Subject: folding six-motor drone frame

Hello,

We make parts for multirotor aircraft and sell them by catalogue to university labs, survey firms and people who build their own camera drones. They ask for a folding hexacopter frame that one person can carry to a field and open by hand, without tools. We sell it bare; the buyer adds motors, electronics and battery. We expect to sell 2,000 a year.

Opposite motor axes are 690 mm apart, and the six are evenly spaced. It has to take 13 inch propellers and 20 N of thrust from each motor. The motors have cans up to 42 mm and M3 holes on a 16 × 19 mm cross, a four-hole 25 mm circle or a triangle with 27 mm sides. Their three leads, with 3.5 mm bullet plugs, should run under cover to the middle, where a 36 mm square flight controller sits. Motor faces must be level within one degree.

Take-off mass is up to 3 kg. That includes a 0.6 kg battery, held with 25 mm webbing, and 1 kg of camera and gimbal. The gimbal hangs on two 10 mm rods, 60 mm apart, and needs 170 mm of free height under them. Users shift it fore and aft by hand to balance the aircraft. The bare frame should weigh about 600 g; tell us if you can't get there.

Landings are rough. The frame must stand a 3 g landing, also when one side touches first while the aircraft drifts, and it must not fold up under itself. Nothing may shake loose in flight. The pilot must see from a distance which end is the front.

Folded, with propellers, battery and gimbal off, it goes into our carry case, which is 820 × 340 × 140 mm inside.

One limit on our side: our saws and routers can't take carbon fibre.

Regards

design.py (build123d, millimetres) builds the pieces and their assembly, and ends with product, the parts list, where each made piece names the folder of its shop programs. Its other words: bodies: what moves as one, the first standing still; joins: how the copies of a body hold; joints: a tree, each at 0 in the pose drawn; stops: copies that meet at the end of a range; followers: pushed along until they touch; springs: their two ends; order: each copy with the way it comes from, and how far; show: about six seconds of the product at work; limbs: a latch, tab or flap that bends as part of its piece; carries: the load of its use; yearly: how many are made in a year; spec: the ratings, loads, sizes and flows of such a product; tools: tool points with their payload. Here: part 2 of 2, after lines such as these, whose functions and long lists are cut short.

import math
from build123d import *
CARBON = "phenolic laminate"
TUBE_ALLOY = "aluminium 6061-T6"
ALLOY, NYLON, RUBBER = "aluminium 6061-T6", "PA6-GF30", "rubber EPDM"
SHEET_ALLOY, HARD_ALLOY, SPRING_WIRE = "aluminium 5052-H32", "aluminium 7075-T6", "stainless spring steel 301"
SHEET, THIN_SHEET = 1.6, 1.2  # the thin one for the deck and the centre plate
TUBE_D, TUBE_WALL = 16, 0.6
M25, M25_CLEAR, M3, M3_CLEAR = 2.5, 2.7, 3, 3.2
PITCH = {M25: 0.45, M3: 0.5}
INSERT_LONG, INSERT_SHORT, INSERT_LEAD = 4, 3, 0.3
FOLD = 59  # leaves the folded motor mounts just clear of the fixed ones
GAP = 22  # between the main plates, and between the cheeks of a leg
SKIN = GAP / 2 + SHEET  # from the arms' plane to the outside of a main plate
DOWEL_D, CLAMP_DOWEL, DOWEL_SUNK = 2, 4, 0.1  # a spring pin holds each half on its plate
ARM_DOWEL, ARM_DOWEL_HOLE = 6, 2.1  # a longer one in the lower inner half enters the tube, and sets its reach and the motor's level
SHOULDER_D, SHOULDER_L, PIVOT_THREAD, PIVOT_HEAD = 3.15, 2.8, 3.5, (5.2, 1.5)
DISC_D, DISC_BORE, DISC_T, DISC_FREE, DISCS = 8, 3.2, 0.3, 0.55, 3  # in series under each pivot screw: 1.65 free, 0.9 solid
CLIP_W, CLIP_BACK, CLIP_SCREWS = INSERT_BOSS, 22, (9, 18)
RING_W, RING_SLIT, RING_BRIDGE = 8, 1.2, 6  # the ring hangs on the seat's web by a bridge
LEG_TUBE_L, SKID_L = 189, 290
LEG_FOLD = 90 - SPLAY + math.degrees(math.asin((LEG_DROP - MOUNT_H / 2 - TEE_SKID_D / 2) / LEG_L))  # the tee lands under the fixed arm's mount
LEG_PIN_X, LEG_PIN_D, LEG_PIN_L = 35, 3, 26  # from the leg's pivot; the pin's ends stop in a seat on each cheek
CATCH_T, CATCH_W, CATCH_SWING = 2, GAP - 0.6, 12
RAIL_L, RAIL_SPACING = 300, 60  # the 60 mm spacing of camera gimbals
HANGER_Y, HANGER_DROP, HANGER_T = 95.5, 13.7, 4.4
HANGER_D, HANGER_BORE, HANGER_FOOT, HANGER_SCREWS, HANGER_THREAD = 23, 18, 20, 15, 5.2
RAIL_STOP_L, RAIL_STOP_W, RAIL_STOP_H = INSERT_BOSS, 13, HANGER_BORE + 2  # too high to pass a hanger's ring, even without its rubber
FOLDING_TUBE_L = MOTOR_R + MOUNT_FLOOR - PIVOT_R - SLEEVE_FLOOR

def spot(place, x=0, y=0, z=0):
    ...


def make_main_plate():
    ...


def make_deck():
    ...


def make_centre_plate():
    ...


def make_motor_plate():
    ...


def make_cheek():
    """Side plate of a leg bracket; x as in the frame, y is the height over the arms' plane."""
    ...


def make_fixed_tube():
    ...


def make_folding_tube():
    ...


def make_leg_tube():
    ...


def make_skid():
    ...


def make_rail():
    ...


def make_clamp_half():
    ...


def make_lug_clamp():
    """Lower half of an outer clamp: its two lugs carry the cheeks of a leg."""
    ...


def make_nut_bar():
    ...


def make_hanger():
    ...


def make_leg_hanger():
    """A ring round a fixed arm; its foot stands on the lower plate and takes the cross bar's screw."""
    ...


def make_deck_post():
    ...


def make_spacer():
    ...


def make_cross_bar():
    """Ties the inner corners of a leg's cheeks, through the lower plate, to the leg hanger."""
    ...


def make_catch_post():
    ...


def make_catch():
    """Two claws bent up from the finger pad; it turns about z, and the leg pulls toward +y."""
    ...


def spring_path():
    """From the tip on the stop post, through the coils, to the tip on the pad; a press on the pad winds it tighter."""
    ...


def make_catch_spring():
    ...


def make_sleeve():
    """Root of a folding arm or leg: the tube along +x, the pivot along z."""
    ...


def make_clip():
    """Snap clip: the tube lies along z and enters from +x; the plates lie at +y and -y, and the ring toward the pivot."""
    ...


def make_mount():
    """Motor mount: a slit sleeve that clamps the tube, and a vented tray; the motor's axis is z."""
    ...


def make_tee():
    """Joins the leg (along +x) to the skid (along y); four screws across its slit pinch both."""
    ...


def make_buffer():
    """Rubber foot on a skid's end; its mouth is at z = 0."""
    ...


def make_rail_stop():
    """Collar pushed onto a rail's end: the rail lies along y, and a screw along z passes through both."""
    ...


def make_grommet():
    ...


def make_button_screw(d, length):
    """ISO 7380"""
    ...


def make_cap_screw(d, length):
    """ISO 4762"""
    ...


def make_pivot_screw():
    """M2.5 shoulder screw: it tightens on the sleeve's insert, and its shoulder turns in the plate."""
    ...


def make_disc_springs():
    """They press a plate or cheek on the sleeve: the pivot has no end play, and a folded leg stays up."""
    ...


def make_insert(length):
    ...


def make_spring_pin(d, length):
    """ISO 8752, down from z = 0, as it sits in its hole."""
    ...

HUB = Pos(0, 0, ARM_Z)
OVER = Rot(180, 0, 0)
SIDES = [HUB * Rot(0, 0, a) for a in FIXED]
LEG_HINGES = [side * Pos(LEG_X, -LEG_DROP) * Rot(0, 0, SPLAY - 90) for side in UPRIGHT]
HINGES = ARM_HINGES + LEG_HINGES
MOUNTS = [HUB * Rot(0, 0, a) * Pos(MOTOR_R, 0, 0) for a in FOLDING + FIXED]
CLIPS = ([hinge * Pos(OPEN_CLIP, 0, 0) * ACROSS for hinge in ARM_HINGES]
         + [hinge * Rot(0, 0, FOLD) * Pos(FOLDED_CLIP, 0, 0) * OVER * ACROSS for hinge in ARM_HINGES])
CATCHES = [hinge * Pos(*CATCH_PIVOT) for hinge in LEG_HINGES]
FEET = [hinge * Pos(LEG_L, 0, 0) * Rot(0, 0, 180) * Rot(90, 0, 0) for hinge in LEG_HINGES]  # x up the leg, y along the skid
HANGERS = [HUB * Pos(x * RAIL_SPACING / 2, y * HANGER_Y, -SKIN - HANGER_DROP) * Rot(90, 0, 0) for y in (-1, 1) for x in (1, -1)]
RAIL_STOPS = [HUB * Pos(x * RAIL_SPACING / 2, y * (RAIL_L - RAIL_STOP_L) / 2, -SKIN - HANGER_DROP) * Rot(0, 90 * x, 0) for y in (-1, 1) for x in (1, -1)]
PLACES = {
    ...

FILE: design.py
    "Orange hanger": HANGERS[:2],
    "Black hanger": HANGERS[2:],
    "Hanger screw": [hanger * Rot(-90, 0, 0) * Pos(s * HANGER_SCREWS / 2, 0, HANGER_DROP + SHEET) for hanger in HANGERS for s in (1, -1)],
    "Grommet": HANGERS,
    "Rail": [HUB * Pos(x * RAIL_SPACING / 2, -RAIL_L / 2, -SKIN - HANGER_DROP) * Rot(0, 0, 90) for x in (1, -1)],
    "Rail stop": RAIL_STOPS,
    "Stop insert": [stop * OVER * Pos(0, 0, RAIL_STOP_H / 2) for stop in RAIL_STOPS],
    "Stop screw": [stop * Pos(0, 0, RAIL_STOP_H / 2) for stop in RAIL_STOPS],
}


def copies(name, piece):
    return [place * piece for place in PLACES[name]]


if __name__ == "__main__":
    mount, hanger, pivot_screw, short_insert = make_mount(), make_hanger(), make_pivot_screw(), make_insert(INSERT_SHORT)
    assembly = Compound(children=[
        *copies("Main plate", make_main_plate()),  # Main plate
        *copies("Deck", make_deck()),  # Deck
        *copies("Deck post", make_deck_post()),  # Deck post
        *copies("Deck screw", make_cap_screw(M3, 6)),  # Deck screw
        *copies("Post screw", make_button_screw(M3, 6)),  # Post screw
        *copies("Centre plate", make_centre_plate()),  # Centre plate
        *copies("Spacer", make_spacer()),  # Spacer
        *copies("Spacer screw", make_button_screw(M3, 5)),  # Spacer screw
        *copies("Clamp half", make_clamp_half()),  # Clamp half
        *copies("Lug clamp", make_lug_clamp()),  # Lug clamp
        *copies("Arm dowel", make_spring_pin(DOWEL_D, ARM_DOWEL)),  # Arm dowel
        *copies("Clamp dowel", make_spring_pin(DOWEL_D, CLAMP_DOWEL)),  # Clamp dowel
        *copies("Nut bar", make_nut_bar()),  # Nut bar
        *copies("Clamp screw", make_cap_screw(M25, 28)),  # Clamp screw
        *copies("Fixed arm tube", make_fixed_tube()),  # Fixed arm tube
        *copies("Folding arm tube", make_folding_tube()),  # Folding arm tube
        *copies("Leg tube", make_leg_tube()),  # Leg tube
        *copies("Root sleeve", make_sleeve()),  # Root sleeve
        *copies("Pivot insert", make_insert(INSERT_LONG)),  # Pivot insert
        *copies("Arm pivot screw", pivot_screw),  # Arm pivot screw
        *copies("Leg pivot screw", pivot_screw),  # Leg pivot screw
        *copies("Disc spring stack", make_disc_springs()),  # Disc spring stack
        *copies("Sleeve insert", short_insert),  # Sleeve insert
        *copies("Sleeve screw", make_button_screw(M25, 22)),  # Sleeve screw
        *copies("Clip", make_clip()),  # Clip
        *copies("Clip insert", short_insert),  # Clip insert
        *copies("Clip screw", make_button_screw(M25, 5)),  # Clip screw
        *copies("Red mount", mount),  # Red mount
        *copies("Black mount", mount),  # Black mount
        *copies("Mount insert", short_insert),  # Mount insert
        *copies("Mount screw", make_button_screw(M25, 22)),  # Mount screw
        *copies("Motor plate", make_motor_plate()),  # Motor plate
        *copies("Corner insert", short_insert),  # Corner insert
        *copies("Corner screw", make_button_screw(M25, 6)),  # Corner screw
        *copies("Cheek", make_cheek()),  # Cheek
        *copies("Cheek screw", make_button_screw(M25, 6)),  # Cheek screw
        *copies("Leg pin", make_spring_pin(LEG_PIN_D, LEG_PIN_L)),  # Leg pin
        *copies("Catch", make_catch()),  # Catch
        *copies("Catch spring", make_catch_spring()),  # Catch spring
        *copies("Catch post", make_catch_post()),  # Catch post
        *copies("Catch screw", make_button_screw(M25, 6)),  # Catch screw
        *copies("Cross bar", make_cross_bar()),  # Cross bar
        *copies("Cross bar screw", make_button_screw(M25, 12)),  # Cross bar screw
        *copies("Leg hanger", make_leg_hanger()),  # Leg hanger
        *copies("Tee", make_tee()),  # Tee
        *copies("Tee insert", short_insert),  # Tee insert
        *copies("Tee screw", make_button_screw(M25, 10)),  # Tee screw
        *copies("Skid", make_skid()),  # Skid
        *copies("Buffer", make_buffer()),  # Buffer
        *copies("Orange hanger", hanger),  # Orange hanger
        *copies("Black hanger", hanger),  # Black hanger
        *copies("Hanger screw", make_button_screw(M25, 6)),  # Hanger screw
        *copies("Grommet", make_grommet()),  # Grommet
        *copies("Rail", make_rail()),  # Rail
        *copies("Rail stop", make_rail_stop()),  # Rail stop
        *copies("Stop insert", short_insert),  # Stop insert
        *copies("Stop screw", make_button_screw(M25, 20)),  # Stop screw
    ])


# ================================================================ the product
def named(piece, *numbers):
    """Names of copies of a piece, counted from 0; all of them if no number is given."""
    return [f"{piece}-{k + 1}" for k in numbers or range(len(PLACES[piece]))]


def one(piece, k=0):
    return named(piece, k)[0]


def share(piece, k, each):
    """The copies that belong to the k-th of several like units."""
    return named(piece, *range(k * each, (k + 1) * each))


def place_of(copy):
    piece, _, number = copy.rpartition("-")
    return PLACES[piece][int(number) - 1]


def way(place, x=0, y=0, z=0):
    return [round(v, 6) for v in spot(place, x, y, z) - spot(place)]


def put(names, direction, travel):
    return {"put": names, "from": direction, "travel": travel}


def drive(names, travel=12):
    """Screws and inserts go in along their own axes; those that point the same way share a step."""
    steps = {}
    for name in names:
        steps.setdefault(tuple(way(place_of(name), z=1)), []).append(name)
    return [put(group, list(direction), travel) for direction, group in steps.items()]


def facing(names, sign):
    return [name for name in names if way(place_of(name), z=1)[2] * sign > 0.9]


UP, DOWN = [0, 0, 1], [0, 0, -1]
LIMBS = ["front right arm", "front left arm", "rear right arm", "rear left arm", "right leg", "left leg"]
LIMB_TUBES = named("Folding arm tube") + named("Leg tube")
ARM_TUBES = named("Folding arm tube") + named("Fixed arm tube")
PIVOT_SCREWS = named("Arm pivot screw") + named("Leg pivot screw")
MOUNT_NAMES = named("Red mount") + named("Black mount")
HANGER_NAMES = named("Orange hanger") + named("Black hanger")
HALF_NAMES = named("Clamp half", 0, 1) + named("Lug clamp") + named("Clamp half", 2, 3, 4, 5)  # four lower, four upper
DOWEL_NAMES = named("Arm dowel") + named("Clamp dowel")
CATCH_JOINTS = ["right catch", "left catch"]


def root_parts(k):
    return [LIMB_TUBES[k], one("Root sleeve", k), one("Sleeve insert", k), one("Sleeve screw", k), *share("Pivot insert", k, 2), *PIVOT_SCREWS[2 * k:2 * k + 2]]


def mount_parts(k):
    return [MOUNT_NAMES[k], one("Mount insert", k), one("Mount screw", k), one("Motor plate", k), *share("Corner insert", k, 4), *share("Corner screw", k, 4)]


def foot_parts(k):
    return [one("Skid", k), one("Tee", k), *share("Tee insert", k, 4), *share("Tee screw", k, 4), *share("Buffer", k, 2)]


def clip_group(k):
    return {"group": f"clip {k + 1}", "steps": [{"put": named("Clip", k)}, *drive(share("Clip insert", k, 4))]}


def mount_group(k):
    return {"group": f"mount {k + 1}", "steps": [
        {"put": [MOUNT_NAMES[k]]}, *drive(named("Mount insert", k) + share("Corner insert", k, 4)),
        put(named("Motor plate", k), UP, 15), *drive(share("Corner screw", k, 4))]}


def mount_steps(k):
    return [put([f"@mount {k + 1}"], way(MOUNTS[k], x=1), 40), *drive(named("Mount screw", k), 30)]


def root_steps(k):
    return [{"put": named("Root sleeve", k)}, *drive(share("Pivot insert", k, 2) + named("Sleeve insert", k)),
            put([LIMB_TUBES[k]], way(HINGES[k], x=1), 30), *drive(named("Sleeve screw", k), 30)]


def arm_group(k):
    return {"group": LIMBS[k], "steps": [*root_steps(k), put([f"@clip {k + 1}"], way(HINGES[k], x=1), FOLDING_TUBE_L), *mount_steps(k)]}


def fixed_arm_group(k):
    return {"group": f"fixed arm {k + 1}", "steps": [
        {"put": named("Fixed arm tube", k)}, *mount_steps(4 + k), put(named("Leg hanger", k), way(SIDES[k], x=-1), 40)]}


def foot_group(k):
    return {"group": f"foot {k + 1}", "steps": [
        {"put": named("Tee", k)}, *drive(share("Tee insert", k, 4)), put(named("Skid", k), way(FEET[k], y=1), SKID_L), *drive(share("Buffer", k, 2), 25)]}


def catch_group(k):
    return {"group": CATCH_JOINTS[k], "steps": [
        {"put": named("Catch", k)}, put(named("Catch spring", k), way(CATCHES[k], y=1), 35), put(share("Catch post", k, 2), way(CATCHES[k], z=1), 25)]}


def leg_group(k):
    """A leg and its catch between their two cheeks."""
    n = 4 + k
    return {"group": LIMBS[n], "steps": [
        *root_steps(n), *drive(named("Leg pin", k), 30), put([f"@{CATCH_JOINTS[k]}"], way(HINGES[n], x=1), LEG_TUBE_L),
        *[put([cheek], way(HINGES[n], z=s), 20) for cheek, s in zip(share("Cheek", k, 2), (1, -1))], *drive(share("Catch screw", k, 4)),
        *drive(share("Disc spring stack", n, 2)), *drive(share("Leg pivot screw", k, 2)),
        put([f"@foot {k + 1}"], way(HINGES[n], x=1), 30), *drive(share("Tee screw", k, 4))]}


def hub_screws(sign):
    """The clip screws and sprung pivot screws of the upper or lower plate."""
    return drive(facing(named("Disc spring stack", *range(8)), sign)) + drive(facing(named("Clip screw") + named("Arm pivot screw"), sign))


ORDER = [
    *[clip_group(k) for k in range(len(CLIPS))], *[mount_group(k) for k in range(6)],
    *[arm_group(k) for k in range(4)], *[fixed_arm_group(k) for k in range(2)], *[group(k) for k in range(2) for group in (foot_group, catch_group, leg_group)],
    *[{"group": f"hanger {k + 1}", "steps": [{"put": [name]}, put(named("Grommet", k), [0, 1, 0], 15)]} for k, name in enumerate(HANGER_NAMES)],
    *[{"group": f"rail stop {k + 1}", "steps": [{"put": named("Rail stop", k)}, *drive(named("Stop insert", k))]} for k in range(4)],
    {"group": "upper plate", "steps": [
        {"put": named("Main plate", 1)}, put(named("Deck post"), UP, 10), *drive(named("Post screw")), put(HALF_NAMES[4:], DOWN, 10), *drive(DOWEL_NAMES[4:])]},
    # lower plate, in a fixture whose rests carry the motor mounts until the upper plate is on
    {"put": named("Main plate", 0)},
    put(HALF_NAMES[:4], UP, 10), *drive(DOWEL_NAMES[:4]),
    put(named("Spacer"), UP, 10), *drive(named("Spacer screw", 0, 1, 2, 3)),
    put(named("Centre plate"), UP, 20), *drive(named("Spacer screw", 4, 5, 6, 7)),
    # folding arms; the hangers follow, since their grommets lie under four of the clip screws
    *[put([f"@clip {k + 1}"], UP, 30) for k in range(4, 8)], *[put([f"@{arm}"], UP, 30) for arm in LIMBS[:4]], *hub_screws(-1),
    *[put([f"@hanger {k + 1}"], DOWN, 20) for k in range(4)], *drive(named("Hanger screw")),
    # fixed arms on their dowels, upper plate and deck
    *[put([f"@fixed arm {k + 1}"], UP, 30) for k in range(2)],
    put(named("Cross bar"), DOWN, 10), *drive(named("Cross bar screw"), 15),
    put(["@upper plate"], UP, 30), put(named("Nut bar"), DOWN, 10), *drive(named("Clamp screw"), 35), *hub_screws(1),
    put(named("Deck"), UP, 10), *drive(named("Deck screw")),
    # legs and rails
    *[put([f"@{leg}"], DOWN, 30) for leg in LIMBS[4:]], *drive(named("Cheek screw")),
    put(named("Rail"), [0, -1, 0], RAIL_L),
    *[put([f"@rail stop {k + 1}"], [0, 1 if k > 1 else -1, 0], 15) for k in range(4)], *drive(named("Stop screw"), 25),
]

CLIP_TUBES = 2 * named("Folding arm tube")
JAWS = [(f"clip {k + 1} jaw {j + 1}", k, side) for k in range(len(CLIPS)) for j, side in enumerate((1, -1))]
JAW_ROOT, JAW_SWING = (-9.5, RING_BRIDGE / 2 + 0.2), 5
SPRING_TIPS = [tuple(spring_path() @ end) for end in (0, 1)]


def made(folder, material, finish, **more):
    return {"folder": folder, "material": material, "finish": finish, **more}


def hinge_joint(name, place, swing, **more):
    return {"name": name, "type": "hinge", "on": "hub", "moves": name, "at": list(spot(place)), "axis": way(place, z=1), "range": [0, swing], **more}


def spring_pin(d, length, grams):
    return {"bought": f"slotted spring pin ISO 8752 {d} x {length}", "material": "spring steel", "finish": DARK, "grams": grams}


SHOULDER_SCREW = {"bought": f"shoulder screw M2.5, shoulder 3.2 x {SHOULDER_L}", "material": "alloy steel 42CrMo4", "finish": "zinc steel", "grams": 0.4,
                  "threads": [{"male": True, "d": M25, "pitch": PITCH[M25], "from": [0, 0, -SHOULDER_L], "to": [0, 0, -SHOULDER_L - PIVOT_THREAD]}]}
PLATE_LOOK, TUBE_LOOK, BLACK, ORANGE = "#303a38 plastic", "#2a292b anodised aluminium", "#1d1d1f plastic", "#e8741a anodised aluminium"
BRIGHT, DARK = "stainless steel", "blackened steel"

product = {
    "name": "Folding hexacopter frame, 690 mm",
    "yearly": 2000,
    "pieces": {
        "Main plate": made("main_plate", CARBON, PLATE_LOOK),
        "Deck": made("deck", CARBON, PLATE_LOOK),
        "Centre plate": made("centre_plate", CARBON, PLATE_LOOK),
        "Motor plate": made("motor_plate", CARBON, PLATE_LOOK),
        "Cheek": made("cheek", CARBON, PLATE_LOOK),
        "Fixed arm tube": made("fixed_tube", TUBE_ALLOY, TUBE_LOOK),
        "Folding arm tube": made("folding_tube", TUBE_ALLOY, TUBE_LOOK),
        "Leg tube": made("leg_tube", TUBE_ALLOY, TUBE_LOOK),
        "Skid": made("skid", TUBE_ALLOY, TUBE_LOOK),
        "Rail": made("rail", TUBE_ALLOY, TUBE_LOOK),
        "Deck post": made("deck_post", ALLOY, "aluminium"),
        "Spacer": made("spacer", ALLOY, ORANGE),
        "Cross bar": made("cross_bar", ALLOY, "aluminium"),
        "Leg hanger": made("leg_hanger", HARD_ALLOY, "black anodised aluminium"),
        "Clamp half": made("clamp_half", ALLOY, "aluminium"),
        "Lug clamp": made("lug_clamp", ALLOY, "aluminium"),
        "Nut bar": made("nut_bar", ALLOY, ORANGE),
        "Orange hanger": made("hanger", ALLOY, ORANGE),
        "Black hanger": made("hanger", ALLOY, "black anodised aluminium"),
        "Red mount": made("mount", NYLON, "#ee1c48 plastic"),
        "Black mount": made("mount", NYLON, BLACK),
        "Root sleeve": made("sleeve", NYLON, BLACK),
        "Tee": made("tee", NYLON, BLACK),
        "Clip": made("clip", NYLON, BLACK),
        "Rail stop": made("rail_stop", NYLON, BLACK),
        "Catch": made("catch", SHEET_ALLOY, "black anodised aluminium"),
        "Catch post": made("catch_post", ALLOY, "black anodised aluminium"),
        "Catch spring": made("catch_spring", SPRING_WIRE, BRIGHT, flexible=True),
        "Buffer": made("buffer", RUBBER, "black rubber"),
        "Grommet": made("grommet", RUBBER, "black rubber"),
        # Every screw has a locking patch against the rotors' shaking; the catalogue names leave it out
        "Arm pivot screw": SHOULDER_SCREW,
        "Leg pivot screw": SHOULDER_SCREW,
        "Disc spring stack": {"bought": f"disc spring {DISC_D} x {DISC_BORE} x {DISC_T}, free height {DISC_FREE}, {DISCS} in series", "material": "spring steel", "finish": DARK, "grams": 0.3},
        "Leg pin": spring_pin(LEG_PIN_D, LEG_PIN_L, 0.9),
        "Arm dowel": spring_pin(DOWEL_D, ARM_DOWEL, 0.09),
        "Clamp dowel": spring_pin(DOWEL_D, CLAMP_DOWEL, 0.06),
        "Deck screw": {"bought": "ISO4762 M3x6", "finish": DARK},
        "Clamp screw": {"bought": "ISO4762 M2.5x28", "finish": DARK},
        "Post screw": {"bought": "ISO7380 M3x6", "finish": DARK},
        "Spacer screw": {"bought": "ISO7380 M3x5", "finish": DARK},
        "Cross bar screw": {"bought": "ISO7380 M2.5x12", "finish": DARK},
        "Sleeve screw": {"bought": "ISO7380 M2.5x22", "finish": DARK},
        "Mount screw": {"bought": "ISO7380 M2.5x22", "finish": DARK},
        "Clip screw": {"bought": "ISO7380 M2.5x5", "finish": BRIGHT},
        "Corner screw": {"bought": "ISO7380 M2.5x6", "finish": BRIGHT},
        "Tee screw": {"bought": "ISO7380 M2.5x10", "finish": DARK},
        "Cheek screw": {"bought": "ISO7380 M2.5x6", "finish": DARK},
        "Catch screw": {"bought": "ISO7380 M2.5x6", "finish": DARK},
        "Hanger screw": {"bought": "ISO7380 M2.5x6", "finish": DARK},
        "Stop screw": {"bought": "ISO7380 M2.5x20", "finish": DARK},
        "Pivot insert": {"bought": f"INSERT M2.5x{INSERT_LONG}"},
        **{name: {"bought": f"INSERT M2.5x{INSERT_SHORT}"} for name in ("Clip insert", "Corner insert", "Sleeve insert", "Mount insert", "Tee insert", "Stop insert")},
    },
    "bodies": {
        "hub": named("Main plate"),
        **{LIMBS[k]: root_parts(k) + mount_parts(k) for k in range(4)},
        **{LIMBS[4 + k]: root_parts(4 + k) + named("Leg pin", k) + foot_parts(k) for k in range(2)},
        **{name: named("Catch", k) for k, name in enumerate(CATCH_JOINTS)},
    },
    "joins": [
        # The inserts are knurled, and melted in with a hot tip
        *[[insert, one("Clip", k), "press"] for k in range(len(CLIPS)) for insert in share("Clip insert", k, 4)],
        *[[insert, one("Root sleeve", k), "press"] for k in range(6) for insert in share("Pivot insert", k, 2) + named("Sleeve insert", k)],
        *[[insert, MOUNT_NAMES[k], "press"] for k in range(6) for insert in share("Corner insert", k, 4) + named("Mount insert", k)],
        *[[insert, one("Tee", k), "press"] for k in range(2) for insert in share("Tee insert", k, 4)],
        *[[ARM_TUBES[k], MOUNT_NAMES[k], "clamp"] for k in range(6)],
        *[[dowel, held, "press"] for k, dowel in enumerate(DOWEL_NAMES) for held in (HALF_NAMES[k], one("Main plate", k // 4))],
        *[[one("Leg pin", k), one("Leg tube", k), "press"] for k in range(2)],
        # A fixed arm is squeezed between its clamp halves by the screws through both plates, and has no join of its own.
        *[[LIMB_TUBES[k], one("Root sleeve", k), "clamp"] for k in range(6)],
        *[[one(held, k), one("Tee", k), "clamp"] for k in range(2) for held in ("Leg tube", "Skid")],
        *[[one("Buffer", k), one("Skid", k // 2), "press"] for k in range(4)],
        *[[one("Grommet", k), HANGER_NAMES[k], "press"] for k in range(4)],
        *[[one("Rail", k % 2), one("Grommet", k), "press"] for k in range(4)],
        *[[one("Stop insert", k), one("Rail stop", k), "press"] for k in range(4)],
        *[[one("Rail", k % 2), one("Rail stop", k), "press"] for k in range(4)],
    ],

    # An arm is held open by one clip and folded by a second; a leg is locked down by its catch, and held up by the friction from its disc springs.
    "joints": [
        *[hinge_joint(LIMBS[k], HINGES[k], FOLD, holds_by=[one("Clip", k), LIMB_TUBES[k]]) for k in range(4)],
        *[hinge_joint(LIMBS[4 + k], LEG_HINGES[k], LEG_FOLD, holds_by=[one("Catch", k), one("Leg pin", k)], after={CATCH_JOINTS[k]: CATCH_SWING}, lifted=True) for k in range(2)],
        *[hinge_joint(name, CATCHES[k] * OVER, CATCH_SWING) for k, name in enumerate(CATCH_JOINTS)],
    ],
    "stops": [
        *[{"joint": LIMBS[k], "at": at, "between": [LIMB_TUBES[k], one("Clip", clip)]} for k in range(4) for at, clip in ((0, k), (FOLD, 4 + k))],
        *[{"joint": LIMBS[4 + k], "at": 0, "between": [one("Leg pin", k), one("Cheek", 2 * k)]} for k in range(2)],
        *[{"joint": LIMBS[4 + k], "at": LEG_FOLD, "between": [one("Tee", k), MOUNT_NAMES[4 + k]]} for k in range(2)],
        *[{"joint": name, "at": at, "between": [one("Catch", k), one("Catch post", 2 * k + 1)]} for k, name in enumerate(CATCH_JOINTS) for at in (0, CATCH_SWING)],
    ],
    "springs": [
        {"copy": one("Catch spring", k), "from": ["hub", list(spot(CATCHES[k], *SPRING_TIPS[0]))], "to": [name, list(spot(CATCHES[k], *SPRING_TIPS[1]))]}
        for k, name in enumerate(CATCH_JOINTS)],
    "limbs": [
        {"name": name, "of": one("Clip", k),
         "box": [[-CLIP_BACK, min(side * JAW_ROOT[1], side * GAP), -CLIP_W / 2 - 2 * RING_W], [TUBE_D, max(side * JAW_ROOT[1], side * GAP), -(CLIP_W + RING_SLIT) / 2]],
         "at": list(spot(CLIPS[k], JAW_ROOT[0], side * JAW_ROOT[1], -(CLIP_W + RING_W) / 2 - RING_SLIT)), "axis": way(CLIPS[k], z=side), "range": [0, JAW_SWING]}
        for name, k, side in JAWS],
    "followers": [{"joint": name, "between": [name, CLIP_TUBES[k]], "toward": -1} for name, k, _ in JAWS],
    "order": ORDER,
    # The kit is sold without motors, controllers or wires: it has no drives and no cables. The builder's motor leads
    # run through the slot in the motor plate, the tray, the tube and the sleeve's fork to the opening of the hub.
    "tools": [{"on": one("Rail"), "at": list(spot(HUB, 0, -HANGER_Y - 25, -SKIN - HANGER_DROP)), "payload_kg": 1}],
    # At 3 kg all up: a gimbal with its camera, a 4S 5000 mAh battery, and six motors with their controllers and propellers
    "carries": [{"on": named("Rail"), "newtons": 10}, {"on": named("Deck"), "newtons": 6}, {"on": named("Motor plate"), "newtons": 8}],
    "show": [
        {"move": {name: FOLD for name in LIMBS[:4]}, "seconds": 1.5},
        {"move": {name: CATCH_SWING for name in CATCH_JOINTS}, "seconds": 0.3},
        {"move": {name: LEG_FOLD for name in LIMBS[4:]}, "seconds": 1.3},
        {"move": {name: 0 for name in LIMBS[4:]}, "seconds": 1.3},
        {"move": {name: 0 for name in CATCH_JOINTS}, "seconds": 0.3},
        {"move": {name: 0 for name in LIMBS[:4]}, "seconds": 1.5},
    ],
    "spec": {"grams": 600, "size": [742, None, None], "loads": [
        *[{"on": plate, "newtons": 20, "way": UP} for plate in named("Motor plate", 0, 4)],  # full thrust of one motor
        {"on": one("Tee"), "newtons": 44, "way": UP}]},  # one leg's share of a 3 g landing at 3 kg
}
